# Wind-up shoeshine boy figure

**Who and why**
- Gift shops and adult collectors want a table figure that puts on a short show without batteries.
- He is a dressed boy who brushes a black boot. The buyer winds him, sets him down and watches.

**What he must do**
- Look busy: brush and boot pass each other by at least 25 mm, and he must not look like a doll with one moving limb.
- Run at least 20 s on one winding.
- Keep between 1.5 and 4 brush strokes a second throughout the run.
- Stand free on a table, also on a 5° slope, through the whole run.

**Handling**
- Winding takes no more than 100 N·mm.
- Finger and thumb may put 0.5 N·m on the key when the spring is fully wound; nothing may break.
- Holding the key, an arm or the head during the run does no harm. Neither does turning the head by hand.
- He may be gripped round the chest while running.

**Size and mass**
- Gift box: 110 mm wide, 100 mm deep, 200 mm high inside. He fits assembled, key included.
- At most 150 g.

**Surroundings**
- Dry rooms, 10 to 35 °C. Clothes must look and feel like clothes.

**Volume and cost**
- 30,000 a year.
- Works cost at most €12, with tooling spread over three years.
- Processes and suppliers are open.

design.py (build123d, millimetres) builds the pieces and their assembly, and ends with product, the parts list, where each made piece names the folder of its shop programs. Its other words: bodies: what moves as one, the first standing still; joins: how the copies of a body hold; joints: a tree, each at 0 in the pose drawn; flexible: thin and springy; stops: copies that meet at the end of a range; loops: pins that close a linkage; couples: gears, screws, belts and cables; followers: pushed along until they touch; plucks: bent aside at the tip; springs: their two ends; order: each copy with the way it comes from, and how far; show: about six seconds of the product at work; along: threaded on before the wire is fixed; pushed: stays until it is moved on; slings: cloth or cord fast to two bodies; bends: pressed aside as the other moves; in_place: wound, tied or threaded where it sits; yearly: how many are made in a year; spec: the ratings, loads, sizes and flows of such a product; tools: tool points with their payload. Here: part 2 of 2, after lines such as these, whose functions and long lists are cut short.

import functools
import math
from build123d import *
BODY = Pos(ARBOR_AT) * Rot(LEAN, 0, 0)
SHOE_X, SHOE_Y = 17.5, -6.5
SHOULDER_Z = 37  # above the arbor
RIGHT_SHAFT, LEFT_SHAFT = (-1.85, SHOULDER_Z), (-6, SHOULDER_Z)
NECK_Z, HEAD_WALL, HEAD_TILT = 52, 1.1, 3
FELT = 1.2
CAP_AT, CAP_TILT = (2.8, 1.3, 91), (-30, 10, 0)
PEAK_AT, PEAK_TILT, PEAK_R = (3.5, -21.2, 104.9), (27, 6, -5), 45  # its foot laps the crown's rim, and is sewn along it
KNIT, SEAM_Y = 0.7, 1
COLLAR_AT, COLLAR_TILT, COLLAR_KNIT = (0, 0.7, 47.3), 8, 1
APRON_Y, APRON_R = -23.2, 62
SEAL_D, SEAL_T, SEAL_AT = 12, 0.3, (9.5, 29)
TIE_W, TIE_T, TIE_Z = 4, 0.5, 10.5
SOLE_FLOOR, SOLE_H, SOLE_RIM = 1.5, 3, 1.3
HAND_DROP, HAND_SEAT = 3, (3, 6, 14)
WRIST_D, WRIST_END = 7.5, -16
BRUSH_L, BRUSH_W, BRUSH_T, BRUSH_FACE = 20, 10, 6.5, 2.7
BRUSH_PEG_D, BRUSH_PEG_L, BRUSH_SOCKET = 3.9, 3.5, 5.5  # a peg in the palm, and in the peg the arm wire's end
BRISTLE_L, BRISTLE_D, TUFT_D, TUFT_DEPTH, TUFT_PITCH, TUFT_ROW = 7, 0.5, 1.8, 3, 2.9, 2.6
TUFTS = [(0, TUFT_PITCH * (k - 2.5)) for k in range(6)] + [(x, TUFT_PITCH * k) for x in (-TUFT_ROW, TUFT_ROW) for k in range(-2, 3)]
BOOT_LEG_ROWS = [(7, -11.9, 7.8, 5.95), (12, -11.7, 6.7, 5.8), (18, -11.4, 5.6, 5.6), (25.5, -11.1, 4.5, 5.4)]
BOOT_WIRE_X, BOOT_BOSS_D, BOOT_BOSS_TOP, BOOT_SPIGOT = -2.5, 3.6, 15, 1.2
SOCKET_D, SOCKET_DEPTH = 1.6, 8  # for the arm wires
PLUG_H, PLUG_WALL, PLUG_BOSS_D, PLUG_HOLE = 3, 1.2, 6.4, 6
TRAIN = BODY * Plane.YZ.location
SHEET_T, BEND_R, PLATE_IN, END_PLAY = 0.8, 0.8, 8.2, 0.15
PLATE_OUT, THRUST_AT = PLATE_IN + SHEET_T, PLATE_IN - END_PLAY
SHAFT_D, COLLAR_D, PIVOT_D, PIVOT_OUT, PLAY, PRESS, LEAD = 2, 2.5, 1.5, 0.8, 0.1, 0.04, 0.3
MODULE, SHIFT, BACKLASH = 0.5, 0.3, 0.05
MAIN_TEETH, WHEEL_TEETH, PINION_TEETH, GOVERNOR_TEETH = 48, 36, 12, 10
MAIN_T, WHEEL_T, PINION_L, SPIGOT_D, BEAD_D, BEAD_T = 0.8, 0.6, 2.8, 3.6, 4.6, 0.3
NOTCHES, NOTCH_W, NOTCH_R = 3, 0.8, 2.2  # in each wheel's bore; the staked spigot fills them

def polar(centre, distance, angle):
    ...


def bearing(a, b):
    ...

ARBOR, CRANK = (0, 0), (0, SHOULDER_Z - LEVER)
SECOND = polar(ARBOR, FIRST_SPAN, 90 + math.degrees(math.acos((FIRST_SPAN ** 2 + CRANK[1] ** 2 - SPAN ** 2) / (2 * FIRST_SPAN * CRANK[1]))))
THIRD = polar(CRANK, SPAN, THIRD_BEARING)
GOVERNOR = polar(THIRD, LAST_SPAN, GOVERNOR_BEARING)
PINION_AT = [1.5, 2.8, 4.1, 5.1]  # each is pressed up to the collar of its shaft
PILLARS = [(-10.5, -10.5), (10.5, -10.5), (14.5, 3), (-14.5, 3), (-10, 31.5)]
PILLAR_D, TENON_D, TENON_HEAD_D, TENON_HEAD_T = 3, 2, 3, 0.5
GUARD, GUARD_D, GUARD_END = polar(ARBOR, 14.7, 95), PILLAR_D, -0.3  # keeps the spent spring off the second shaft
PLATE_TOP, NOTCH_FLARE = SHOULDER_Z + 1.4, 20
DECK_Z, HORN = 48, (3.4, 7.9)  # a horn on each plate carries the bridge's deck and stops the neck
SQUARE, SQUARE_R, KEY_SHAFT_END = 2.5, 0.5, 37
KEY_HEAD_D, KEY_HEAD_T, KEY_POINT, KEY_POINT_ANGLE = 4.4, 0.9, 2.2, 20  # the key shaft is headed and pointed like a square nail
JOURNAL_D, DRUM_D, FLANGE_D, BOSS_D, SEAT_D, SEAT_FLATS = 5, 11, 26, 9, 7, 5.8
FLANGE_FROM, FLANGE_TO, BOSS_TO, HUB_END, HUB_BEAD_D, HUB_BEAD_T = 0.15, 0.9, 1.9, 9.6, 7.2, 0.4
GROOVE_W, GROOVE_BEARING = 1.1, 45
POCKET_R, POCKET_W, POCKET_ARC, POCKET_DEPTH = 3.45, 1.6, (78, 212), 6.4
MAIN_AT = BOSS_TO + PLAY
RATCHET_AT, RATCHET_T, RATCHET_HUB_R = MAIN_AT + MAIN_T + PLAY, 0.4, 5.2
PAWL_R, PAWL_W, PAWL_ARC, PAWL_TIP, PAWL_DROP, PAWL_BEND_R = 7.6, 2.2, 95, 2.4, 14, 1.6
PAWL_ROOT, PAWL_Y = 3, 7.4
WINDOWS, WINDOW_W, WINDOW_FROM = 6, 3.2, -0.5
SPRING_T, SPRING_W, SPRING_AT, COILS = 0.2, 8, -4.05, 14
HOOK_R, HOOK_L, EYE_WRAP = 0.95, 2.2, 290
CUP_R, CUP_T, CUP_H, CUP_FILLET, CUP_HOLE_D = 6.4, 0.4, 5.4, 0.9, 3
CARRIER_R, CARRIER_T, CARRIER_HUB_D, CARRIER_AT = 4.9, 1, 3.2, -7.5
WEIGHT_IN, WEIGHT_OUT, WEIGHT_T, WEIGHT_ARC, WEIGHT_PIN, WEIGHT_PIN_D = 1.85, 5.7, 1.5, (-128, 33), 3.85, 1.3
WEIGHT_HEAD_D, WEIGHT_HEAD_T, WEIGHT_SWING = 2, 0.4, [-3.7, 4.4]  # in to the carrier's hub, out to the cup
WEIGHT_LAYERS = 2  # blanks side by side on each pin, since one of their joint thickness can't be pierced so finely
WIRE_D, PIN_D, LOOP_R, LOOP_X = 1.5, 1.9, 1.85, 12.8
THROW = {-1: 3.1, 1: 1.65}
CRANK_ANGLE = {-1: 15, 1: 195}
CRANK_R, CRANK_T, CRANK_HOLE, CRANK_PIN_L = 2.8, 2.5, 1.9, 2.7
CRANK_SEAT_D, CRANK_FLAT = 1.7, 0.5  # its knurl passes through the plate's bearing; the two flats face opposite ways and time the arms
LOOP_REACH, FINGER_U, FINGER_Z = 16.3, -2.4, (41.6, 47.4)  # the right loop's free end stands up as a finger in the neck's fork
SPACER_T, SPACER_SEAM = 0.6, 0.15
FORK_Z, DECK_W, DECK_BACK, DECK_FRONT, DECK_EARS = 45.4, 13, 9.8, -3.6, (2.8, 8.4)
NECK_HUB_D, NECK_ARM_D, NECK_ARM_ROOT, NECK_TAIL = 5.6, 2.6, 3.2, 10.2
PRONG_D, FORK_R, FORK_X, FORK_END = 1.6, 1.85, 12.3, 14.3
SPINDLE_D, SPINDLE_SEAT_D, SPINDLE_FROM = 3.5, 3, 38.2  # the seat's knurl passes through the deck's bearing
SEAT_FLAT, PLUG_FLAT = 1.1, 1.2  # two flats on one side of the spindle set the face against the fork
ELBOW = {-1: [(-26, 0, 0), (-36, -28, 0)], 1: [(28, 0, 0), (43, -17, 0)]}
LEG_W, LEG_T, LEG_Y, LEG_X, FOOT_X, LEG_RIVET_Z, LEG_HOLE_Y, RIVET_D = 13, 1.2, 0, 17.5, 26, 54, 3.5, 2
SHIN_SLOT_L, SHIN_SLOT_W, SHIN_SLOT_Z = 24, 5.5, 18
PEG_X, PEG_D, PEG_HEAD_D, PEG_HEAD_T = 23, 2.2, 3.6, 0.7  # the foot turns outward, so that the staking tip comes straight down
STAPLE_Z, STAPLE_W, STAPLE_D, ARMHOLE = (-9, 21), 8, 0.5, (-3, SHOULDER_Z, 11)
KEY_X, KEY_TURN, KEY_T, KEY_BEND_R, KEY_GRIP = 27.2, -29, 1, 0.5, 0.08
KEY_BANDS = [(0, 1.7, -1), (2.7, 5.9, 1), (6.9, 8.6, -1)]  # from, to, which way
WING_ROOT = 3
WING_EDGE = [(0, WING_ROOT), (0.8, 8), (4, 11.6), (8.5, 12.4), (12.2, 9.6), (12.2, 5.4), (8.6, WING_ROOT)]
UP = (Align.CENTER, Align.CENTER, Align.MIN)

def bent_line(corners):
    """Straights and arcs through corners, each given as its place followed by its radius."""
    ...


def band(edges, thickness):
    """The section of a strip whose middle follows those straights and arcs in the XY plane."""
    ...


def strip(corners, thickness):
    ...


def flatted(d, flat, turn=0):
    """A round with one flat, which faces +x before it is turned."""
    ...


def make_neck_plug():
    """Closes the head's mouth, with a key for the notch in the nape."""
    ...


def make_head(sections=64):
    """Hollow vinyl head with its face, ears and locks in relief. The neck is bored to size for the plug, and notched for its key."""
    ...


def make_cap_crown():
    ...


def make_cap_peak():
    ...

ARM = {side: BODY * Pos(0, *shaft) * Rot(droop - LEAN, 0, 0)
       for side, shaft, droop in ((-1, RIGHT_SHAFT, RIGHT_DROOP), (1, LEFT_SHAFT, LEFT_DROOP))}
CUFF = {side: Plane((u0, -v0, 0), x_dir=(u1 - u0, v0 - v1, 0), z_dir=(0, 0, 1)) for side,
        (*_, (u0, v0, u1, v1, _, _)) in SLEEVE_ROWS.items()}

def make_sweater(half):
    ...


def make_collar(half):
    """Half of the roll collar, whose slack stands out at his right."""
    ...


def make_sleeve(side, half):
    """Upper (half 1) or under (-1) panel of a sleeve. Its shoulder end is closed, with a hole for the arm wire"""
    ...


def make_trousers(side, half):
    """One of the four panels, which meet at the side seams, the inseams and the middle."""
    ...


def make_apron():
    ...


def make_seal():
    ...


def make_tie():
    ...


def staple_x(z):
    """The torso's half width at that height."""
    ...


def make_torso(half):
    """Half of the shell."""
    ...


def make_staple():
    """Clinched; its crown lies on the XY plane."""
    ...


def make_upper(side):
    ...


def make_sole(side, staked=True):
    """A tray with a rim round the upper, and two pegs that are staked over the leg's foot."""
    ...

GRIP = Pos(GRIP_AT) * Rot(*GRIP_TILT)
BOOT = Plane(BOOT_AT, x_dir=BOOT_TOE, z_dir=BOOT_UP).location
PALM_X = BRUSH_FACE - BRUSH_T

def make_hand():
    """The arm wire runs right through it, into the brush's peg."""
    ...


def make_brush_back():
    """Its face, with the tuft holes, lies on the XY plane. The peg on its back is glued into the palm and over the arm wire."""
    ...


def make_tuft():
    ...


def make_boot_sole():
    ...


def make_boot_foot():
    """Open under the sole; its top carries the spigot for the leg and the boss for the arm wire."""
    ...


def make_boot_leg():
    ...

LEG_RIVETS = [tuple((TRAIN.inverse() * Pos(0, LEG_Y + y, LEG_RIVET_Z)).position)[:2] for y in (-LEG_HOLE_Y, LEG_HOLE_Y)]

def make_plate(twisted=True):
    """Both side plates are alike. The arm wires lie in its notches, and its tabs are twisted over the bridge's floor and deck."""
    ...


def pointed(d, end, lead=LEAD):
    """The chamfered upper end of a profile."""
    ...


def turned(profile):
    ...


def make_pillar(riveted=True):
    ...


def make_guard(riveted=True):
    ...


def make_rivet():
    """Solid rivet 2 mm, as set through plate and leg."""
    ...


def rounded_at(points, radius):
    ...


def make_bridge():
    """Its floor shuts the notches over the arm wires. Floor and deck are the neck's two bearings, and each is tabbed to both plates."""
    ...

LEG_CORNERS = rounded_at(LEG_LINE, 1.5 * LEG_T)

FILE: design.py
def make_leg():
    """The left leg; turned half round it is the right one. Full width at the hip, where it is bent most, and slotted in the shin."""
    section = Plane.XZ * strip(LEG_CORNERS, LEG_T)
    with BuildPart() as leg:
        extrude(section, LEG_W / 2, both=True)
        with BuildSketch(Plane.YZ.offset(LEG_X)):
            with Locations((0, SHIN_SLOT_Z)):
                SlotOverall(SHIN_SLOT_L, SHIN_SLOT_W, rotation=90)
        extrude(amount=LEG_T, both=True, mode=Mode.SUBTRACT)
        for y in (-LEG_HOLE_Y, LEG_HOLE_Y):
            with Locations(Plane((PLATE_OUT + LEG_T, y, LEG_RIVET_Z), z_dir=(1, 0, 0))):
                Hole((RIVET_D + PLAY) / 2, LEG_T)
            with Locations((PEG_X, y, SOLE_FLOOR + LEG_T)):
                Hole((PEG_D + PLAY) / 2, LEG_T)
    return leg.part


# ================================================================ Spring, ratchet and key
FIRST_COIL = DRUM_D / 2 + SPRING_T / 2 + 0.02
NOSE = (FIRST_COIL - HOOK_R, 0)  # the middle of the drum's lip, round which the spring hooks


def groove():
    """The channel round the lip and back under it. The hook's tail is longer than its play: it is captive whichever way the key turns."""
    lip = HOOK_R - SPRING_T / 2 - 0.05
    wall, brow = lip + GROOVE_W, polar(NOSE, lip, -15)
    near, far, back = (NOSE[0] - lip, HOOK_L), (NOSE[0] - wall, HOOK_L), (NOSE[0], -wall)
    with BuildSketch() as slot:
        with BuildLine():
            ThreePointArc((near[0], 0), (NOSE[0], -lip), brow)
            Polyline(brow, polar(brow, 2.5, 75), (DRUM_D, -wall), back)
            RadiusArc(back, (far[0], 0), wall)
            Line((far[0], 0), far)
            ThreePointArc(far, (near[0] - GROOVE_W / 2, HOOK_L + GROOVE_W / 2), near)
            Line(near, (near[0], 0))
        make_face()
    face = slot.face().rotate(Axis.Z, GROOVE_BEARING)
    return face if face.normal_at().Z < 0 else -face


def drum_pocket():
    """The core that keeps the drum's wall even, on the side away from the hook."""
    start = GROOVE_BEARING + POCKET_ARC[0]
    with BuildPart() as pocket:
        with BuildSketch(Plane.XY.offset(-THRUST_AT)):
            SlotArc(Edge.make_circle(POCKET_R, Plane.XY, start, start + POCKET_ARC[1]), POCKET_W)
        extrude(amount=POCKET_DEPTH, taper=1.5)
        fillet(faces().sort_by(Axis.Z)[-1].edges(), 0.4)
    return pocket.part


def make_hub(staked=True):
    """Winding hub: cored spring drum with the channel for the hook, seat of the main wheel, flats for the ratchet.

    Its flange is as wide as the spent spring, and keeps the coils out of the teeth."""
    seat_end, bead_at, body_r = RATCHET_AT, RATCHET_AT + RATCHET_T, SEAT_FLATS / 2
    flat_angle = 2 * math.acos(SEAT_FLATS / SEAT_D)
    seat_area = (math.pi - flat_angle + math.sin(flat_angle)) * SEAT_D ** 2 / 4
    stock = HUB_BEAD_T * math.pi * (HUB_BEAD_D ** 2 - SEAT_FLATS ** 2) / (4 * seat_area - math.pi * SEAT_FLATS ** 2)
    slot, pocket = Pos(0, 0, FLANGE_FROM) * groove(), drum_pocket()
    with BuildPart() as hub:
        with BuildSketch(Plane.XZ):
            Polygon((0, -HUB_END), (JOURNAL_D / 2 - LEAD, -HUB_END), (JOURNAL_D / 2, LEAD - HUB_END), (JOURNAL_D / 2, -THRUST_AT),
                    (DRUM_D / 2 - 0.15, -THRUST_AT), (DRUM_D / 2, FLANGE_FROM), (FLANGE_D / 2, FLANGE_FROM), (FLANGE_D / 2, FLANGE_TO),
                    (BOSS_D / 2 + 0.5, FLANGE_TO), (BOSS_D / 2, BOSS_TO), (SEAT_D / 2, BOSS_TO), (SEAT_D / 2, seat_end),
                    (body_r - 0.02, seat_end), (body_r - 0.17, THRUST_AT), (JOURNAL_D / 2, THRUST_AT), *pointed(JOURNAL_D, HUB_END),
                    align=None)
        revolve(axis=Axis.Z)
        with BuildSketch(Plane.XY.offset(seat_end)):
            Circle(SEAT_D / 2)
            Rectangle(SEAT_D, SEAT_FLATS, mode=Mode.INTERSECT)
        extrude(amount=RATCHET_T + stock * (not staked))
        if staked:
            with Locations((0, 0, bead_at)):
                Cylinder(HUB_BEAD_D / 2, HUB_BEAD_T, align=UP)
        extrude(slot, FLANGE_FROM + THRUST_AT, taper=-1, mode=Mode.SUBTRACT)
        add(pocket, mode=Mode.SUBTRACT)
        with BuildSketch():
            RectangleRounded(SQUARE - PRESS, SQUARE - PRESS, SQUARE_R, rotation=45)
        extrude(amount=HUB_END, both=True, mode=Mode.SUBTRACT)
    return hub.part


def key_shaft_profile():
    """The head is the stop when it is pressed into the hub; the point leads it into hub and key."""
    r, end = 0.66 * SQUARE, KEY_SHAFT_END + HUB_END
    return [(0, -KEY_HEAD_T), (KEY_HEAD_D / 2, -KEY_HEAD_T), (KEY_HEAD_D / 2, 0), (r, 0), (r, end - KEY_POINT),
            (r - KEY_POINT * math.tan(math.radians(KEY_POINT_ANGLE)), end), (0, end)]


def make_key_shaft():
    nail = turned(key_shaft_profile())
    with BuildPart() as shaft:
        add(nail)
        with BuildSketch():
            Circle(KEY_HEAD_D)
            RectangleRounded(SQUARE, SQUARE, SQUARE_R, mode=Mode.SUBTRACT)
        extrude(amount=KEY_SHAFT_END + HUB_END, mode=Mode.SUBTRACT)
    return shaft.part


SPRING_START = GROOVE_BEARING + KEY_TURN  # the bearing of the hub's groove
SPRING_PILLAR = PILLARS[1]


def spring_line():
    """The mainspring's middle line: hook in the hub's channel, coils of half circles, eye round a pillar."""
    hook_r, root = (PILLAR_D + SPRING_T) / 2 + 0.02, NOSE[0] - HOOK_R
    tail = Edge.make_line((root, HOOK_L), (root, 0))
    edges = [Rot(0, 0, SPRING_START) * edge for edge in (tail, Edge.make_tangent_arc(tail @ 1, tail % 1, (FIRST_COIL, 0)))]
    pitch = (math.hypot(*SPRING_PILLAR) - hook_r - FIRST_COIL - 0.2) / (2 * COILS - 1)
    for k in range(2 * COILS - 1):
        here, way = edges[-1] @ 1, edges[-1] % 1
        edges.append(Edge.make_tangent_arc(here, way, here + Vector(-way.Y, way.X) * 2 * (FIRST_COIL + k * pitch)))
    here, way, pillar = edges[-1] @ 1, edges[-1] % 1, Vector(SPRING_PILLAR)
    inward, reach = Vector(-way.Y, way.X), pillar - here
    last_r = (reach.length ** 2 - hook_r ** 2) / (2 * (reach.dot(inward) + hook_r))
    out = (pillar - here - inward * last_r).normalized()
    edges.append(Edge.make_tangent_arc(here, way, pillar - out * hook_r))
    for turn in (180 - EYE_WRAP / 2, 180 - EYE_WRAP):
        edges.append(Edge.make_tangent_arc(edges[-1] @ 1, edges[-1] % 1, pillar + out.rotate(Axis.Z, turn) * hook_r))
    return edges


def make_mainspring():
    """Drawn partly wound. Its innermost turn is formed smaller than the drum, and clasps it."""
    section = band(spring_line(), SPRING_T)
    with BuildPart() as spring:
        extrude(section, SPRING_W / 2, both=True)
    return spring.part


PAWL_LINE = [(-1, RATCHET_T / 2, 0), (0, RATCHET_T / 2, PAWL_BEND_R + RATCHET_T / 2), (*polar((0, RATCHET_T / 2), PAWL_TIP, -PAWL_DROP), 0)]


def ratchet_flat(tip=-0.5):
    """Two curved spring arms on a centre with flats. Each arm runs out straight, as far as tip."""
    with BuildSketch() as flat:
        Circle(PAWL_R + PAWL_W / 2)
        Circle(PAWL_R - PAWL_W / 2, mode=Mode.SUBTRACT)
        with PolarLocations(0, 2):
            Polygon((0, 0), (-2, -PAWL_R + PAWL_W), (-2, -20), polar((0, 0), 20, -45), polar((0, 0), 20, 90 - PAWL_ARC), align=None,
                    mode=Mode.SUBTRACT)
        with PolarLocations(0, 2):
            with Locations((-2, -PAWL_Y)):
                Rectangle(tip + 2, PAWL_W, align=(Align.MIN, Align.CENTER))
            with Locations(Rot(0, 0, 90 - PAWL_ARC)):
                Rectangle(PAWL_R + 0.3, PAWL_ROOT, align=(Align.MIN, Align.MIN))
        Circle(RATCHET_HUB_R)
        with BuildSketch(mode=Mode.SUBTRACT):
            Circle(SEAT_D / 2 + 0.03)
            Rectangle(SEAT_D + 1, SEAT_FLATS + 0.06, mode=Mode.INTERSECT)
    return flat.sketch


def make_ratchet():
    """Its pawls drop into the main wheel's windows: they slip in winding and drive in the run."""
    flat, pawl = ratchet_flat(), Plane.XZ.offset(PAWL_Y) * strip(PAWL_LINE, RATCHET_T)
    with BuildPart() as ratchet:
        extrude(flat, RATCHET_T, dir=(0, 0, 1))
        for turn in (0, 180):
            extrude(pawl.rotate(Axis.Z, turn), PAWL_W / 2, both=True)
    return ratchet.part


def key_band(way, reach=WING_ROOT):
    """The middle line of a band, from wing to wing."""
    apex = (SQUARE - KEY_GRIP + KEY_T) / math.sqrt(2)
    return rounded_at([(-reach, 0), (-apex, 0), (0, way * apex), (apex, 0), (reach, 0)], KEY_BEND_R + KEY_T / 2)


def wing():
    with BuildSketch() as flat:
        with BuildLine():
            edge = Spline(WING_EDGE)
            Line(edge @ 1, edge @ 0)
        make_face()
    return flat.sketch


def make_key():
    flat = wing()
    bands = [(Plane.YZ.offset(x0) * strip(key_band(way), KEY_T), x1 - x0) for x0, x1, way in KEY_BANDS]
    with BuildPart() as key:
        extrude(flat, KEY_T / 2, both=True)
        mirror(about=Plane.XZ)
        for section, width in bands:
            extrude(section, width, dir=(1, 0, 0))
    return key.part


# ================================================================ Wheels, shafts and governor
def gear(teeth, shift):
    """Involute outline, 20 degrees, with a tooth on +x."""
    pitch_r, pressure = MODULE * teeth / 2, math.radians(20)
    base_r, tip_r, root_r = pitch_r * math.cos(pressure), pitch_r + MODULE * (1 + shift), pitch_r - MODULE * (1.25 - shift)

    def half_tooth(r):
        roll = math.acos(min(base_r / r, 1))
        thickness = MODULE * (math.pi / 2 + 2 * shift * math.tan(pressure)) - BACKLASH
        return math.degrees(thickness / (2 * pitch_r) + math.tan(pressure) - pressure - math.tan(roll) + roll)
    foot_r, edges = max(base_r, root_r), []
    flank = [foot_r, (foot_r + tip_r) / 2, tip_r]
    for k in range(teeth):
        at, step = 360 * k / teeth, 360 / teeth
        rise, fall = ([polar((0, 0), r, at + way * half_tooth(r)) for r in flank[::-way]] for way in (-1, 1))
        root = [polar((0, 0), root_r, a) for a in (at + half_tooth(foot_r), at + step - half_tooth(foot_r))]
        floor = [fall[-1], *root, polar((0, 0), foot_r, at + step - half_tooth(foot_r))] if foot_r > root_r else root
        edges += [Edge.make_three_point_arc(*rise), Edge.make_line(rise[-1], fall[0]), Edge.make_three_point_arc(*fall),
                  *map(Edge.make_line, floor, floor[1:])]
    return Face(Wire(edges))


MAIN_PHASE = bearing(ARBOR, SECOND)  # a tooth points at the second shaft
PAWL_END = PAWL_LINE[-1][0] + RATCHET_T / 2 * math.sin(math.radians(PAWL_DROP)) + 0.02


def make_main_wheel():
    teeth = gear(MAIN_TEETH, -SHIFT).rotate(Axis.Z, MAIN_PHASE - KEY_TURN)
    with BuildPart() as wheel:
        with BuildSketch():
            add(teeth)
            Circle((SEAT_D + PLAY) / 2, mode=Mode.SUBTRACT)
            with PolarLocations(0, WINDOWS):
                with Locations((WINDOW_FROM, -PAWL_Y)):
                    RectangleRounded(PAWL_END - WINDOW_FROM, WINDOW_W, 0.4, align=(Align.MIN, Align.CENTER), mode=Mode.SUBTRACT)
        extrude(amount=MAIN_T)
    return wheel.part


def notched_bore():
    with BuildSketch() as bore:
        Circle(SPIGOT_D / 2)
        with PolarLocations(0, NOTCHES):
            Rectangle(NOTCH_R, NOTCH_W, align=(Align.MIN, Align.CENTER))
    return bore.face()


def make_wheel():
    teeth, bore = gear(WHEEL_TEETH, -SHIFT), notched_bore()
    with BuildPart() as wheel:
        extrude(teeth, WHEEL_T, dir=(0, 0, 1))
        extrude(bore, WHEEL_T, dir=(0, 0, 1), mode=Mode.SUBTRACT)
    return wheel.part


BORE_D = SHAFT_D - 0.05  # drilled, and pressed over the knurl
NOTCH_FILL = NOTCHES * NOTCH_W * (NOTCH_R - SPIGOT_D / 2) * WHEEL_T
SPIGOT_L = WHEEL_T + (BEAD_T * (BEAD_D ** 2 - BORE_D ** 2) + 4 * NOTCH_FILL / math.pi) / (SPIGOT_D ** 2 - BORE_D ** 2)


def make_pinion(staked=True):
    """Its spigot is staked over the wheel and into the wheel's notches."""
    teeth, keyed = gear(PINION_TEETH, SHIFT), Pos(0, 0, PINION_L) * notched_bore()
    with BuildPart() as pinion:
        extrude(teeth, PINION_L, dir=(0, 0, 1))
        if staked:
            extrude(keyed, WHEEL_T, dir=(0, 0, 1))
        with Locations((0, 0, PINION_L + WHEEL_T * staked)):
            Cylinder(*((BEAD_D / 2, BEAD_T) if staked else (SPIGOT_D / 2, SPIGOT_L)), align=UP)
        Hole(BORE_D / 2)
    return pinion.part


def make_governor_pinion():
    teeth = gear(GOVERNOR_TEETH, SHIFT)
    with BuildPart() as pinion:
        extrude(teeth, PINION_L, dir=(0, 0, 1))
        Hole(BORE_D / 2)
    return pinion.part


CARRIER_L = CARRIER_T + WEIGHT_LAYERS * (WEIGHT_T + PLAY) + PLAY
WEIGHTS = [(CARRIER_AT + CARRIER_T + PLAY + layer * (WEIGHT_T + PLAY), turn) for layer in range(WEIGHT_LAYERS) for turn in (0, 180)]
COLLARS = {"second": (-THRUST_AT, PINION_AT[0]), "crank": (-THRUST_AT, PINION_AT[1]), "third": (-THRUST_AT, PINION_AT[2]),
           "governor": (CARRIER_AT + CARRIER_L, PINION_AT[3])}
CRANK_AT = PLATE_OUT + END_PLAY
CRANK_END = CRANK_AT + CRANK_HOLE  # the shaft's ends bottom in the cranks
COLLAR_TOP, PLUG_AT = -2 * END_PLAY, NECK_Z - PLUG_WALL - DECK_Z  # on the neck's spindle, from the deck's underside
SPINDLE_SEAT = PLATE_TOP + SHEET_T + 2 * END_PLAY - DECK_Z


def collared(name, shoulder, end):
    """A 2 mm shaft with a collar, up to which pinion and carrier are pressed, and beyond each shoulder that end."""
    def half(collar_end):
        seat = [(SHAFT_D / 2, collar_end), (SHAFT_D / 2, shoulder)] if collar_end < shoulder else []
        return [(COLLAR_D / 2, collar_end), *seat, *end]
    lower, upper = (half(abs(z)) for z in COLLARS[name])
    return [(r, -z) for r, z in reversed(lower)] + upper


def shaft_profile(name):
    """Its shoulders take the end play; its 1.5 mm pivots are pointed, to find their holes as the plate comes down."""
    return collared(name, THRUST_AT, [(PIVOT_D / 2, THRUST_AT), *pointed(PIVOT_D, PLATE_OUT + PIVOT_OUT, 1.5 * LEAD)])


def crankshaft_profile():
    return collared("crank", CRANK_AT, [(CRANK_SEAT_D / 2, CRANK_AT), *pointed(CRANK_SEAT_D, CRANK_END)])


def spindle_profile():
    """Pivot in the bridge's floor, seat of the neck crank, and the shank that runs in the deck and carries the plug."""
    tip = [(r, -z) for r, z in reversed(pointed(SHAFT_D, DECK_Z - SPINDLE_FROM))]
    return [*tip, (SHAFT_D / 2, SPINDLE_SEAT), (SPINDLE_SEAT_D / 2, SPINDLE_SEAT + 1), (SPINDLE_SEAT_D / 2, COLLAR_TOP),
            (SPINDLE_D / 2, COLLAR_TOP), *pointed(SPINDLE_D, PLUG_AT + PLUG_HOLE)]


# Flats: which way along x each faces, its distance from the axis, from, to
CRANKSHAFT_FLATS = [(-1, CRANK_FLAT, -CRANK_END, -CRANK_AT), (1, CRANK_FLAT, CRANK_AT, CRANK_END)]
SPINDLE_FLATS = [(1, SEAT_FLAT, SPINDLE_SEAT, COLLAR_TOP), (1, PLUG_FLAT, PLUG_AT - 0.5, PLUG_AT + PLUG_HOLE)]


def with_flats(profile, flats):
    blank = turned(profile)
    with BuildPart() as piece:
        add(blank)
        for way, distance, start, end in flats:
            with Locations((way * (distance + 1), 0, start)):
                Box(2, 4, end - start, align=UP, mode=Mode.SUBTRACT)
    return piece.part


def make_shaft(name):
    return turned(shaft_profile(name))


def make_crankshaft():
    return with_flats(crankshaft_profile(), CRANKSHAFT_FLATS)


def cup_body(inset=0, height=CUP_H):
    with BuildPart() as body:
        with Locations((0, 0, inset)):
            Cylinder(CUP_R - inset, height - inset, align=UP)
        fillet(edges().sort_by(Axis.Z)[0], CUP_FILLET + CUP_T - inset)
    return body.part


def make_cup():
    """The drum in which the flyweights rub; it runs dry."""
    outside, inside = cup_body(), cup_body(CUP_T)
    with BuildPart() as cup:
        add(outside)
        add(inside, mode=Mode.SUBTRACT)
        Hole(CUP_HOLE_D / 2)
    return cup.part


def make_carrier(staked=True):
    """Carries the flyweights on two pins whose ends are staked."""
    head_d, head_t = (WEIGHT_HEAD_D, WEIGHT_HEAD_T) if staked else (WEIGHT_PIN_D, WEIGHT_HEAD_T * (WEIGHT_HEAD_D / WEIGHT_PIN_D) ** 2)
    with BuildPart() as carrier:
        Cylinder(CARRIER_R, CARRIER_T, align=UP)
        Cylinder(CARRIER_HUB_D / 2, CARRIER_L, align=UP)
        with PolarLocations(WEIGHT_PIN, 2):
            Cylinder(WEIGHT_PIN_D / 2, CARRIER_L, align=UP)
            with Locations((0, 0, CARRIER_L)):
                Cylinder(head_d / 2, head_t, align=UP)
        Hole((SHAFT_D - PRESS) / 2)
    return carrier.part


def make_flyweight():
    """It trails behind its pin, so that the cup's friction lifts it and can't wedge it."""
    with BuildPart() as weight:
        with BuildSketch():
            Circle(WEIGHT_OUT)
            Circle(WEIGHT_IN, mode=Mode.SUBTRACT)
            Polygon((0, 0), *(polar((0, 0), 20, a) for a in (WEIGHT_ARC[0], sum(WEIGHT_ARC) / 2, WEIGHT_ARC[1])), align=None,
                    mode=Mode.INTERSECT)
            fillet(vertices().filter_by(lambda v: abs(v.Y) > 0.1), 0.8)
            with Locations((WEIGHT_PIN, 0)):
                Circle((WEIGHT_PIN_D + PLAY) / 2, mode=Mode.SUBTRACT)
        extrude(amount=WEIGHT_T)
    return weight.part


# ================================================================ Cranks, arm wires and neck
SHAFT_OF = {-1: RIGHT_SHAFT, 1: LEFT_SHAFT}


def crank_pin(side, turn=0):
    return polar(CRANK, THROW[side], CRANK_ANGLE[side] + turn)


def loop_angle(side, turn=0):
    """The bearing of an arm's loop, whose slot lies beside its shaft, with the crank turned on so far."""
    pin = crank_pin(side, turn)
    return bearing(SHAFT_OF[side], pin) - math.degrees(math.asin(LOOP_R / math.dist(SHAFT_OF[side], pin)))


def in_loop(side, down, across):
    """A place in an arm's loop, in the motor's coordinates."""
    return (*polar(polar(SHAFT_OF[side], down, loop_angle(side)), across, loop_angle(side) + 90), -side * LOOP_X)


def neck_angle(turn=0):
    """Where the right arm's finger holds the neck's fork."""
    swing = math.radians(loop_angle(-1, turn) - loop_angle(-1))
    finger = RIGHT_SHAFT[0] + (FINGER_U - RIGHT_SHAFT[0]) / math.cos(swing) - (FORK_Z - SHOULDER_Z) * math.tan(swing)
    return math.degrees(math.atan2(finger, LOOP_X))


NECK_STOP = math.degrees(math.acos(NECK_ARM_D / 2 / math.hypot(PLATE_OUT, HORN[0])) - math.atan2(PLATE_OUT, HORN[0]))


def make_crank(side):
    socket = flatted(CRANK_SEAT_D - PRESS, CRANK_FLAT - PRESS / 2)
    with BuildPart() as crank:
        with BuildSketch():
            Circle(CRANK_R)
            if THROW[side] + PIN_D / 2 > CRANK_R:
                SlotCenterPoint((THROW[side] / 2, 0), (THROW[side], 0), PIN_D + 1)
        extrude(amount=CRANK_T)
        with Locations((THROW[side], 0, CRANK_T)):
            Cylinder(PIN_D / 2, CRANK_PIN_L, align=UP)
        chamfer(edges().sort_by(Axis.Z)[-1], LEAD)
        extrude(socket, CRANK_HOLE, dir=(0, 0, 1), mode=Mode.SUBTRACT)
        chamfer(faces().sort_by(Axis.Z)[0].inner_wires()[0].edges(), LEAD / 2)
    return crank.part

def wire_corners(side):
    """From the loop's free end over the rock shaft and the elbow into brush or boot. Both wires are hardened. The left one ends short of
    its socket's floor, so that the boot can slide along it and be set to the brush as it is glued on."""
    far, wide = LOOP_REACH + LOOP_R, 2 * LOOP_R
    loop = [in_loop(side, *p) for p in ((-0.5 if side < 0 else 7, wide), (far, wide), (far, 0), (0, 0))]
    if side < 0:
        loop = [(FINGER_U, z, LOOP_X) for z in reversed(FINGER_Z)] + loop
        held = [GRIP * Pos(x, 0, -HAND_DROP) for x in (WRIST_END - 3, PALM_X - BRUSH_PEG_L + BRUSH_SOCKET)]
    else:
        held = [BOOT * Pos(BOOT_WIRE_X, 0, z) for z in (BOOT_LEG_ROWS[-1][0], BOOT_BOSS_TOP - SOCKET_DEPTH + 1.7)]
    places = [TRAIN * Pos(p) for p in loop] + [ARM[side] * Pos(p) for p in ELBOW[side]] + held
    return rounded_at([(ARM[side].inverse() * p).position for p in places], LOOP_R)


def make_arm_wire(side):
    path = Wire(bent_line(wire_corners(side)))
    with BuildPart() as wire:
        with BuildSketch(Plane(path @ 0, z_dir=path % 0)):
            Circle(WIRE_D / 2)
        sweep(path=path)
    return wire.part


SPACER_R = (WIRE_D + SPACER_T) / 2
SPACER_BEND = SPACER_R + PLAY / 2
SPACER_LEG = math.pi * SPACER_R - SPACER_SEAM / 2 - math.pi * SPACER_BEND / 2
SPACER_U = rounded_at([(-SPACER_BEND, -SPACER_LEG), (-SPACER_BEND, SPACER_BEND), (SPACER_BEND, SPACER_BEND), (SPACER_BEND, -SPACER_LEG)],
                      SPACER_BEND)


def make_spacer(crimped=True):
    """A channel that is crimped shut round the rock shaft. It fills the room between the plates, and so holds the arm both ways."""
    channel = strip(SPACER_U, SPACER_T)
    with BuildPart() as spacer:
        with BuildSketch():
            if crimped:
                Circle(WIRE_D / 2 + SPACER_T)
                Circle(WIRE_D / 2, mode=Mode.SUBTRACT)
                Rectangle(SPACER_SEAM, WIRE_D, align=(Align.CENTER, Align.MAX), mode=Mode.SUBTRACT)
            else:
                add(channel)
        extrude(amount=THRUST_AT, both=True)
    return spacer.part


def make_spindle():
    return with_flats(spindle_profile(), SPINDLE_FLATS)


def make_neck_crank():
    """Collar between the bridge's floor and deck. Its arm, along +x, ends in the fork; arm and tail meet the plates' horns as stops."""
    below, above, r = FORK_Z - PLATE_TOP - SHEET_T - 0.05, DECK_Z + COLLAR_TOP - FORK_Z, NECK_ARM_D / 2
    with BuildLine() as fork:
        bow = CenterArc((FORK_X, 0), FORK_R, 90, 180)
        Line((FORK_END, FORK_R), bow @ 0)
        Line(bow @ 1, (FORK_END, -FORK_R))
    bore = flatted(SPINDLE_SEAT_D - PRESS, SEAT_FLAT - PRESS / 2, 90 - neck_angle())
    with BuildPart() as crank:
        with BuildSketch(Plane.XZ):
            Polygon((0, -below), (NECK_HUB_D / 2 - 0.2, -below), (NECK_HUB_D / 2, 0), (NECK_HUB_D / 2 - 0.1, above), (0, above), align=None)
        revolve(axis=Axis.Z)
        with BuildSketch():
            Polygon((-NECK_TAIL, 0), (FORK_X - FORK_R + 0.3, 0), (FORK_X - FORK_R + 0.3, 0.5), (PLATE_OUT + 0.7, r), (PLATE_IN, r),
                    (0, NECK_ARM_ROOT / 2), (-PLATE_IN, r), (LEAD - NECK_TAIL, r), (-NECK_TAIL, r - LEAD), align=None)
        revolve(axis=Axis.X)
        with BuildSketch(Plane.YZ.offset(FORK_END)):
            with Locations((FORK_R, 0)):
                Circle(PRONG_D / 2)
        sweep(path=fork.wire())
        extrude(bore, below, both=True, mode=Mode.SUBTRACT)
    return crank.part


# ================================================================ Assembly
def on_axle(centre, across, turn=0):
    return TRAIN * Pos(*centre, across) * Rot(0, 0, turn)


def mesh_phase(wheel_at, wheel_turn, wheel_teeth, pinion_at, pinion_teeth):
    """The turn at which a pinion's gap takes the wheel's tooth."""
    line = bearing(wheel_at, pinion_at)
    return line + 180 + 180 / pinion_teeth + (line - wheel_turn) * wheel_teeth / pinion_teeth


AXLES = [SECOND, CRANK, THIRD, GOVERNOR]
PHASES = [mesh_phase(ARBOR, MAIN_PHASE, MAIN_TEETH, SECOND, PINION_TEETH)]
for driver, driven, count in zip(AXLES, AXLES[1:], (PINION_TEETH, PINION_TEETH, GOVERNOR_TEETH)):
    PHASES.append(mesh_phase(driver, PHASES[-1], WHEEL_TEETH, driven, count))
PINION_PLACES = [on_axle(*where) for where in zip(AXLES, PINION_AT, PHASES)]
HEAD = BODY * Pos(0, 0, NECK_Z)
BRUSH = GRIP * Plane.YZ.offset(BRUSH_FACE).location
COLLAR = BODY * Pos(COLLAR_AT) * Rot(COLLAR_TILT, 0, 0)
APRON = BODY * Pos(0, APRON_Y, 0)
SEAL = APRON * Pos(0, APRON_R, SEAL_AT[1]) * Rot(0, 0, math.degrees(SEAL_AT[0] / APRON_R)) * Pos(0, -APRON_R - FELT, 0)
SHOE = {side: Pos(side * SHOE_X, SHOE_Y, 0) for side in (-1, 1)}
SLEEVE = {side: ARM[side] * CUFF[side].location for side in (-1, 1)}


def staple_place(side, z):
    slope = math.degrees(math.atan(staple_x(z + 1) - staple_x(z - 1)) / 2)
    return BODY * Pos(side * staple_x(z), SEAM_Y, z) * Rot(0, side * (90 + slope), 0)


if __name__ == "__main__":
    plate, pillar, leg, rivet = make_plate(), make_pillar(), make_leg(), make_rivet()
    pinion, wheel, flyweight = make_pinion(), make_wheel(), make_flyweight()
    spacer, staple, tuft = make_spacer(), make_staple(), make_tuft()
    assembly = Compound(children=[
        *[on_axle(ARBOR, x) * plate for x in (-PLATE_OUT, PLATE_IN)],  # Motor plate
        *[on_axle(at, 0) * pillar for at in PILLARS],  # Pillar
        on_axle(GUARD, 1 - PLATE_IN) * make_guard(),  # Spring guard-1
        *[Pos(0, LEG_Y, 0) * Rot(0, 0, turn) * leg for turn in (180, 0)],  # Leg
        *[on_axle(at, x) * rivet for x in (-PLATE_IN, PLATE_OUT + LEG_T) for at in LEG_RIVETS],  # Rivet
        BODY * make_bridge(),  # Bridge-1
        on_axle(ARBOR, 0, KEY_TURN) * make_hub(),  # Hub-1
        on_axle(ARBOR, -HUB_END, KEY_TURN + 45) * make_key_shaft(),  # Key shaft-1
        BODY * Pos(KEY_X, 0, 0) * Rot(KEY_TURN, 0, 0) * make_key(),  # Key-1
        on_axle(ARBOR, SPRING_AT) * make_mainspring(),  # Mainspring-1
        on_axle(ARBOR, MAIN_AT, KEY_TURN) * make_main_wheel(),  # Main wheel-1
        on_axle(ARBOR, RATCHET_AT, KEY_TURN) * make_ratchet(),  # Ratchet-1
        on_axle(SECOND, 0) * make_shaft("second"),  # Second shaft-1
        on_axle(THIRD, 0) * make_shaft("third"),  # Third shaft-1
        on_axle(GOVERNOR, 0) * make_shaft("governor"),  # Governor shaft-1
        on_axle(CRANK, 0, CRANK_ANGLE[-1]) * make_crankshaft(),  # Crankshaft-1
        *[place * pinion for place in PINION_PLACES[:3]],  # Pinion
        *[place * Pos(0, 0, PINION_L) * wheel for place in PINION_PLACES[:3]],  # Wheel
        PINION_PLACES[3] * make_governor_pinion(),  # Governor pinion-1
        on_axle(GOVERNOR, -PLATE_IN) * make_cup(),  # Governor cup-1
        on_axle(GOVERNOR, CARRIER_AT) * make_carrier(),  # Carrier-1
        *[on_axle(GOVERNOR, x, turn) * flyweight for x, turn in WEIGHTS],  # Flyweight
        on_axle(CRANK, CRANK_AT, CRANK_ANGLE[-1]) * make_crank(-1),  # Long crank-1
        on_axle(CRANK, -CRANK_AT, CRANK_ANGLE[1]) * Rot(180, 0, 0) * make_crank(1),  # Short crank-1
        ARM[-1] * make_arm_wire(-1),  # Right arm wire-1
        ARM[1] * make_arm_wire(1),  # Left arm wire-1
        *[on_axle(SHAFT_OF[side], 0) * spacer for side in (-1, 1)],  # Spacer
        BODY * Pos(0, 0, DECK_Z) * Rot(0, 0, 90) * make_spindle(),  # Neck spindle-1
        BODY * Pos(0, 0, FORK_Z) * Rot(0, 0, neck_angle()) * make_neck_crank(),  # Neck crank-1
        HEAD * make_neck_plug(),  # Neck plug-1
        HEAD * make_head(),  # Head-1
        BODY * Pos(CAP_AT) * Rot(*CAP_TILT) * make_cap_crown(),  # Cap crown-1
        BODY * Pos(PEAK_AT) * Rot(*PEAK_TILT) * make_cap_peak(),  # Cap peak-1
        BODY * make_torso(-1),  # Torso front-1
        BODY * make_torso(1),  # Torso back-1
        *[staple_place(side, z) * staple for side in (-1, 1) for z in STAPLE_Z],  # Staple
        BODY * make_sweater(-1),  # Sweater front-1
        BODY * make_sweater(1),  # Sweater back-1
        COLLAR * make_collar(-1),  # Collar front-1
        COLLAR * make_collar(1),  # Collar back-1
        SLEEVE[-1] * make_sleeve(-1, 1),  # Right top sleeve-1
        SLEEVE[-1] * make_sleeve(-1, -1),  # Right under sleeve-1
        SLEEVE[1] * make_sleeve(1, 1),  # Left top sleeve-1
        SLEEVE[1] * make_sleeve(1, -1),  # Left under sleeve-1
        Pos() * make_trousers(-1, -1),  # Right trouser front-1
        Pos() * make_trousers(-1, 1),  # Right trouser back-1
        Pos() * make_trousers(1, -1),  # Left trouser front-1
        Pos() * make_trousers(1, 1),  # Left trouser back-1
        APRON * make_apron(),  # Apron-1
        BODY * Pos(0, 0, TIE_Z) * make_tie(),  # Apron tie-1
        SEAL * make_seal(),  # Seal-1
        SHOE[-1] * make_sole(-1),  # Right sole-1
        SHOE[1] * make_sole(1),  # Left sole-1
        SHOE[-1] * make_upper(-1),  # Right upper-1
        SHOE[1] * make_upper(1),  # Left upper-1
        GRIP * Pos(0, 0, -HAND_DROP) * make_hand(),  # Hand-1
        BRUSH * make_brush_back(),  # Brush back-1
        *[BRUSH * Pos(at) * tuft for at in TUFTS],  # Tuft
        BOOT * make_boot_sole(),  # Boot sole-1
        BOOT * make_boot_foot(),  # Boot foot-1
        BOOT * make_boot_leg(),  # Boot leg-1
    ])


# ================================================================ Product
def place(location):
    return list(location.position)


def way(frame, *direction):
    return list((frame * Pos(direction)).position - frame.position)


def made(material, finish, *names, **more):
    return {name: {"folder": name.lower().replace(" ", "_"), "material": material, "finish": finish, **more} for name in names}


def copies(name, count):
    return [f"{name}-{k + 1}" for k in range(count)]


def put(names, direction, travel):
    return {"put": [names] if isinstance(names, str) else names, "from": direction, "travel": travel}


def hinge(name, on, moves, at, axis=(1, 0, 0), **more):
    return {"name": name, "type": "hinge", "on": on, "moves": moves, "at": place(at), "axis": list(axis), **more}


def sweep_of(angle):
    angles = [angle(turn) - angle(0) for turn in range(360)]
    return [round(min(angles), 1), round(max(angles), 1)]


LEFT, RIGHT, ABOVE, BELOW = [1, 0, 0], [-1, 0, 0], way(BODY, 0, 0, 1), [0, 0, -1]
AHEAD, BEHIND = way(BODY, 0, -1, 0), way(BODY, 0, 1, 0)
TUFT_COPIES, WEIGHT_COPIES = copies("Tuft", len(TUFTS)), copies("Flyweight", len(WEIGHTS))
NECK_RANGE = [round(end - neck_angle(), 1) for end in (-NECK_STOP, NECK_STOP)]
SIDES = {-1: "Right", 1: "Left"}
FLESH, KNIT_RED, SHOE_RED = "#eeae78 plastic", "#dc5a40 fabric", "#e0301e plastic"

product = {
    "name": "Clockwork",
    "yearly": 30000,
    "pieces": {
        **made("galvanised steel DX51D", "zinc steel", "Motor plate", "Spacer", set=True),
        **made("galvanised steel DX51D", "zinc steel", "Leg", "Bridge"),
        **made("steel DC01", "steel", "Governor cup"),
        **made("steel DC01", "nickel", "Key"),
        **made("cold-heading steel C10C", "steel", "Pillar", "Spring guard", set=True),
        **made("cold-heading steel C10C", "steel", "Second shaft", "Third shaft", "Governor shaft", "Crankshaft", "Neck spindle"),
        **made("steel C45", "steel", "Key shaft", "Right arm wire", "Left arm wire"),
        **made("spring steel", "steel", "Mainspring", "Ratchet", flexible=True),
        **made("brass C260", "brass", "Main wheel", "Wheel", "Flyweight"),
        **made("brass C260", "brass", "Pinion", set=True),
        **made("brass C360", "brass", "Governor pinion"),
        **made("zinc", "zinc", "Hub", "Carrier", set=True),
        **made("zinc", "zinc", "Long crank", "Short crank", "Neck crank"),
        **made("PVC", FLESH, "Head", "Hand", "Neck plug"),
        **made("PS", "#b89c70 plastic", "Torso front", "Torso back"),
        **made("PS", "#eadb9a plastic", "Right sole", "Left sole", set=True),
        **made("PS", SHOE_RED, "Right upper", "Left upper"),
        **made("PVC", SHOE_RED, "Brush back"),
        **made("PS", "#161816 plastic", "Boot foot", "Boot leg"),
        **made("PS", "#e4e4cc plastic", "Boot sole"),
        **made("felt", "#2c3c74 felt", "Cap crown", "Cap peak"),
        **made("felt", "#5c4e1c felt", "Apron"),
        **made("card", "#ecd8a8 card", "Seal"),
        **made("fabric", KNIT_RED, "Sweater front", "Sweater back", "Collar front", "Collar back", "Right top sleeve",
               "Right under sleeve", "Left top sleeve", "Left under sleeve"),
        **made("fabric", "#1c1b1a fabric", "Right trouser front", "Right trouser back", "Left trouser front", "Left trouser back",
               "Apron tie"),
        "Rivet": {"bought": "RIVET 2x2"},
        "Staple": {"bought": "wire staple 0.5 x 8, clinched", "material": "steel", "finish": "zinc steel", "grams": 0.02},
        "Tuft": {"bought": "tuft of nylon bristles 1.8 x 10", "material": "PA6", "finish": "black plastic", "grams": 0.02,
                 "flexible": True},
    },
    "bodies": {
        "frame": [],
        "main wheel": ["Main wheel-1"],
        "arbor": ["Hub-1", "Key shaft-1", "Key-1", "Ratchet-1"],
        "second shaft": ["Second shaft-1", "Pinion-1", "Wheel-1"],
        "crankshaft": ["Crankshaft-1", "Pinion-2", "Wheel-2", "Long crank-1", "Short crank-1"],
        "third shaft": ["Third shaft-1", "Pinion-3", "Wheel-3"],
        "governor": ["Governor shaft-1", "Governor pinion-1", "Carrier-1"],
        **{f"flyweight {k}": [name] for k, name in enumerate(WEIGHT_COPIES, 1)},
        "right arm": ["Right arm wire-1", "Spacer-1", "Right top sleeve-1", "Right under sleeve-1", "Hand-1", "Brush back-1", *TUFT_COPIES],
        "left arm": ["Left arm wire-1", "Spacer-2", "Left top sleeve-1", "Left under sleeve-1", "Boot sole-1", "Boot foot-1", "Boot leg-1"],
        "head": ["Neck spindle-1", "Neck crank-1", "Neck plug-1", "Head-1", "Cap crown-1", "Cap peak-1"],
    },
    "joins": [
        *[[pillar_copy, plate_copy, "stake"] for pillar_copy in copies("Pillar", len(PILLARS)) for plate_copy in copies("Motor plate", 2)],
        *[[f"Rivet-{k + 1}", f"{name}-{k // 2 + 1}", "stake"] for k in range(4) for name in ("Leg", "Motor plate")],
        # The plates' tabs are twisted over the bridge, not upset
        *[[plate_copy, "Bridge-1", "stake"] for plate_copy in copies("Motor plate", 2)],
        ["Spring guard-1", "Motor plate-1", "stake"], ["Governor cup-1", "Motor plate-1", "weld"],
        ["Key shaft-1", "Hub-1", "press"], ["Key shaft-1", "Key-1", "press"], ["Hub-1", "Ratchet-1", "stake"],
        *[[f"Pinion-{k}", f"Wheel-{k}", "stake"] for k in (1, 2, 3)],
        ["Second shaft-1", "Pinion-1", "press"], ["Third shaft-1", "Pinion-3", "press"],
        ["Governor shaft-1", "Governor pinion-1", "press"], ["Governor shaft-1", "Carrier-1", "press"],
        *[["Crankshaft-1", name, "press"] for name in ("Pinion-2", "Long crank-1", "Short crank-1")],
        ["Spacer-1", "Right arm wire-1", "crimp"], ["Spacer-2", "Left arm wire-1", "crimp"],
        ["Neck spindle-1", "Neck crank-1", "press"], ["Neck spindle-1", "Neck plug-1", "glue"],
        ["Head-1", "Neck plug-1", "glue"], ["Cap crown-1", "Head-1", "glue"], ["Cap peak-1", "Cap crown-1", "sew"],
        # The staples are clinched, not upset
        *[[staple_copy, f"Torso {half}-1", "stake"] for staple_copy in copies("Staple", 4) for half in ("front", "back")],
        ["Sweater front-1", "Sweater back-1", "sew"], ["Collar front-1", "Collar back-1", "sew"],
        ["Collar front-1", "Sweater front-1", "sew"], ["Collar back-1", "Sweater back-1", "sew"],
        *[[f"{side} top sleeve-1", f"{side} under sleeve-1", "sew"] for side in ("Right", "Left")],
        # Each sleeve is sewn all round its armhole, to front and back, with slack for the stroke
        *[[f"{side} {panel} sleeve-1", "Sweater back-1", "sew"] for side in ("Right", "Left") for panel in ("top", "under")],
        ["Sweater front-1", "Torso front-1", "glue"],
        ["Right under sleeve-1", "Hand-1", "glue"], ["Left top sleeve-1", "Boot leg-1", "glue"],
        *[[f"{side} trouser front-1", f"{side} trouser back-1", "sew"] for side in ("Right", "Left")],
        *[[f"Right trouser {half}-1", f"Left trouser {half}-1", "sew"] for half in ("front", "back")],
        *[[f"{side} trouser front-1", "Torso front-1", "glue"] for side in ("Right", "Left")],
        ["Apron-1", "Sweater front-1", "sew"], ["Apron tie-1", "Apron-1", "sew"], ["Seal-1", "Apron-1", "glue"],
        ["Right sole-1", "Leg-1", "stake"], ["Left sole-1", "Leg-2", "stake"],
        *[[f"{side} upper-1", f"{side} sole-1", "glue"] for side in ("Right", "Left")],
        ["Hand-1", "Right arm wire-1", "glue"], ["Brush back-1", "Hand-1", "glue"], ["Brush back-1", "Right arm wire-1", "glue"],
        *[[name, "Brush back-1", "glue"] for name in TUFT_COPIES],
        ["Boot foot-1", "Left arm wire-1", "glue"], ["Boot leg-1", "Boot foot-1", "glue"], ["Boot sole-1", "Boot foot-1", "glue"],
    ],
    "joints": [
        # The pawls let the key wind one way only, clockwise; winding and run end after six turns of the spring
        hinge("run", "frame", "main wheel", on_axle(ARBOR, MAIN_AT)),
        hinge("wind", "main wheel", "arbor", on_axle(ARBOR, MAIN_AT)),
        *[hinge(body, "frame", body, on_axle(at, 0)) for body, at in zip(("second shaft", "crankshaft", "third shaft", "governor"), AXLES)],
        # The flyweights hang loose, and their own speed throws them against the cup
        *[hinge(f"flyweight {k}", "governor", f"flyweight {k}", on_axle(polar(GOVERNOR, WEIGHT_PIN, turn), x),
                range=WEIGHT_SWING, holds_by="load")
          for k, (x, turn) in enumerate(WEIGHTS, 1)],
        hinge("right shoulder", "frame", "right arm", on_axle(RIGHT_SHAFT, 0), range=sweep_of(functools.partial(loop_angle, -1))),
        hinge("left shoulder", "frame", "left arm", on_axle(LEFT_SHAFT, 0), range=sweep_of(functools.partial(loop_angle, 1))),
        hinge("neck", "frame", "head", BODY * Pos(0, 0, FORK_Z), ABOVE, range=NECK_RANGE),
    ],
    # A head that is turned by hand drives the train to the end of a stroke, and 2.4 degrees further on meets a horn.
    # With the crank on a dead centre the train stands, and the right arm's loop springs until the horn is met
    "stops": [{"joint": "neck", "at": at, "between": ["Neck crank-1", plate_copy]}
              for at, plate_copy in zip(NECK_RANGE, copies("Motor plate", 2))],
    # The spring is the only drive: 37 N mm half wound, 64 wound solid, which is 1200 MPa in a strip of 1400. Six turns are 72 strokes.
    # The governor turns 10.8 times a stroke, and holds about 2.5 strokes a second at half wind.
    "couples": [
        {"follows": "second shaft", "drive": "run", "ratio": -MAIN_TEETH / PINION_TEETH, "between": ["Pinion-1", "Main wheel-1"]},
        {"follows": "crankshaft", "drive": "second shaft", "ratio": -WHEEL_TEETH / PINION_TEETH, "between": ["Pinion-2", "Wheel-1"]},
        {"follows": "third shaft", "drive": "crankshaft", "ratio": -WHEEL_TEETH / PINION_TEETH, "between": ["Pinion-3", "Wheel-2"]},
        {"follows": "governor", "drive": "third shaft", "ratio": -WHEEL_TEETH / GOVERNOR_TEETH,
         "between": ["Governor pinion-1", "Wheel-3"]},
    ],
    "loops": [
        *[{"between": [arm, "crankshaft"], "type": "slot", "at": place(on_axle(crank_pin(side), -side * LOOP_X)), "axis": LEFT,
           "along": way(TRAIN, *polar((0, 0), 1, loop_angle(side)), 0)} for side, arm in ((-1, "right arm"), (1, "left arm"))],
    ],
    # The right arm's finger stands in the neck's fork, and pushes it both ways
    "followers": [{"joint": "neck", "between": ["Neck crank-1", "Right arm wire-1"], "pushed": True}],
    "slings": [[f"{side} {panel} sleeve-1", "frame", f"{side.lower()} arm"] for side in ("Right", "Left") for panel in ("top", "under")],
    "bends": [["Ratchet-1", "Main wheel-1"]],
    # The tips of the brush's upper tufts are bent aside as they sweep over the boot
    "plucks": [[f"Tuft-{k}", f"Boot {part}-1"] for k in (5, 6, 11, 15, 16) for part in ("sole", "foot")],
    "springs": [{"copy": "Mainspring-1", "from": ["frame", place(on_axle(SPRING_PILLAR, SPRING_AT))],
                 "to": ["arbor", place(on_axle(tuple(spring_line()[0] @ 0)[:2], SPRING_AT))]}],
    "tools": [{"on": "Brush back-1", "at": place(BRUSH * Pos(0, 0, BRISTLE_L)), "payload_kg": 0.002},
              {"on": "Boot foot-1", "at": place(BOOT), "payload_kg": 0.002}],
    "order": [
        # The spring comes coiled in a keeper ring, which is pulled off once its eye is on the pillar
        {"group": "arbor", "steps": [{"put": ["Hub-1"]}, put("Key shaft-1", RIGHT, 50), put("Main wheel-1", LEFT, 40),
                                     put("Ratchet-1", LEFT, 40), put("Mainspring-1", RIGHT, 12)]},
        *[{"group": axle.lower(), "steps": [{"put": [f"Pinion-{k}"]}, put(f"Wheel-{k}", LEFT, 5), put(f"{axle}-1", RIGHT, 20)]}
          for k, axle in enumerate(("Second shaft", "Crankshaft", "Third shaft"), 1)],
        {"group": "governor", "steps": [{"put": ["Carrier-1"]}, *[put(WEIGHT_COPIES[k:k + 2], LEFT, 5) for k in range(0, len(WEIGHTS), 2)],
                                        put("Governor shaft-1", LEFT, 10), put("Governor pinion-1", LEFT, 10)]},
        # Each sole is staked to its bare leg before the upper is cemented on; the leg is then riveted to its plate
        *[{"group": f"{name} side", "steps": [
            {"put": [f"Leg-{k}"]}, put(f"{name} sole-1", BELOW, 8), {"put": [f"{name} upper-1"], "path": [[0, 0, 2], [0, -40, 0]]},
            put(f"Motor plate-{k}", [-side, 0, 0], 40), put([f"Rivet-{2 * k - 1}", f"Rivet-{2 * k}"], [side, 0, 0], 6)]}
          for k, (side, name) in enumerate(SIDES.items(), 1)],
        *[{"group": f"{name} wire", "steps": [{"put": [f"{name} arm wire-1"]}, put(f"Spacer-{k}", ABOVE, 6)]}
          for k, name in enumerate(SIDES.values(), 1)],
        # The spindle is pressed home on the bench, with an anvil under the bridge's floor
        {"group": "neck", "steps": [{"put": ["Bridge-1"]}, put("Neck crank-1", AHEAD, 25), put("Neck spindle-1", ABOVE, 15)]},
        # Each garment is sewn on the bench and pulled on whole. Seam allowances, which lie inside, are left out
        {"group": "trousers", "steps": [
            {"put": ["Right trouser front-1"]}, put("Left trouser front-1", LEFT, 10),
            *[put(f"{name} trouser back-1", [0, 1, 0], 30) for name in SIDES.values()]]},
        {"group": "sweater", "steps": [
            {"put": ["Sweater back-1"]}, put("Sweater front-1", AHEAD, 30),
            put("Collar back-1", BEHIND, 30), put("Collar front-1", AHEAD, 30),
            *[{"put": [f"{name} {panel} sleeve-1"], "path": [way(ARM[side], 0, 0, 5 * half), [60 * side, 0, 0]]}
              for side, name in SIDES.items() for half, panel in ((-1, "under"), (1, "top"))]]},
        {"group": "brush", "steps": [{"put": ["Brush back-1"]}, put(TUFT_COPIES, LEFT, 6)]},
        {"group": "boot", "steps": [{"put": ["Boot foot-1"]}, put("Boot leg-1", way(BOOT, 0, 0, 1), 12),
                                    put("Boot sole-1", way(BOOT, 0, 0, -1), 5)]},
        {"group": "head", "steps": [
            {"put": ["Head-1"]}, put("Neck plug-1", way(BODY, 0, 0, -1), 10), put("Cap crown-1", way(BODY * Rot(*CAP_TILT), 0, 0, 1), 25),
            put("Cap peak-1", AHEAD, 25)]},
        {"put": ["@Right side"]},
        put("Governor cup-1", LEFT, 6), put("Spring guard-1", LEFT, 6), put(copies("Pillar", len(PILLARS)), LEFT, 6),
        # A comb on the fixture holds the shafts upright until the second plate is on
        put("@arbor", LEFT, 25), put("@governor", LEFT, 25), put("@second shaft", LEFT, 25), put("@crankshaft", LEFT, 25),
        put("@third shaft", LEFT, 25), put("@Left side", LEFT, 35),
        put("Long crank-1", LEFT, 30), put("Short crank-1", RIGHT, 20),
        *[{"put": [f"@{SIDES[side]} wire"],
           "path": [way(TRAIN, *polar((0, 0), -3, loop_angle(side)), 0), [-3 * side, 0, 0], way(BODY, 0, 0, 45)]} for side in (1, -1)],
        put("@neck", ABOVE, 20),
        put("Torso back-1", BEHIND, 40), {"put": ["Torso front-1"], "path": [way(BODY, 0, -11, 0), way(BODY, 0, 0, 80)]},
        {"put": copies("Staple", 4), "in_place": "threaded"},  # pushed through their holes and clinched from inside
        {"put": ["@trousers"], "along": "Torso front-1"},  # their knit stretches over the shoes
        {"put": ["@sweater"], "along": "Torso back-1"},
        {"put": ["Apron-1"], "path": [[0, -2, 0], [0, 1, -14], [90, 0, 0]]}, put("Seal-1", AHEAD, 40),
        {"put": ["Apron tie-1"], "in_place": "tied"},  # laid round the waist and fixed at both ends, with no knot
        *[{"put": [name], "path": [way(GRIP, 16, 0, 0), [0, -40, 0]]} for name in ("Hand-1", "@brush")],
        put("@boot", way(BOOT, 0, 0, -1), 40),
        put("@head", ABOVE, 25), put("Key-1", LEFT, 30),
    ],
    "show": [{"move": {"wind": -360}, "seconds": 1.5}, {"move": {"run": 180}, "seconds": 4.5, "steady": True}],
    "spec": {
        "size": [None, None, 180],
        "loads": [{"joint": "wind", "newton_metres": 0.5}],  # finger and thumb on the key of a fully wound spring
        "grams": 115,
    },
}
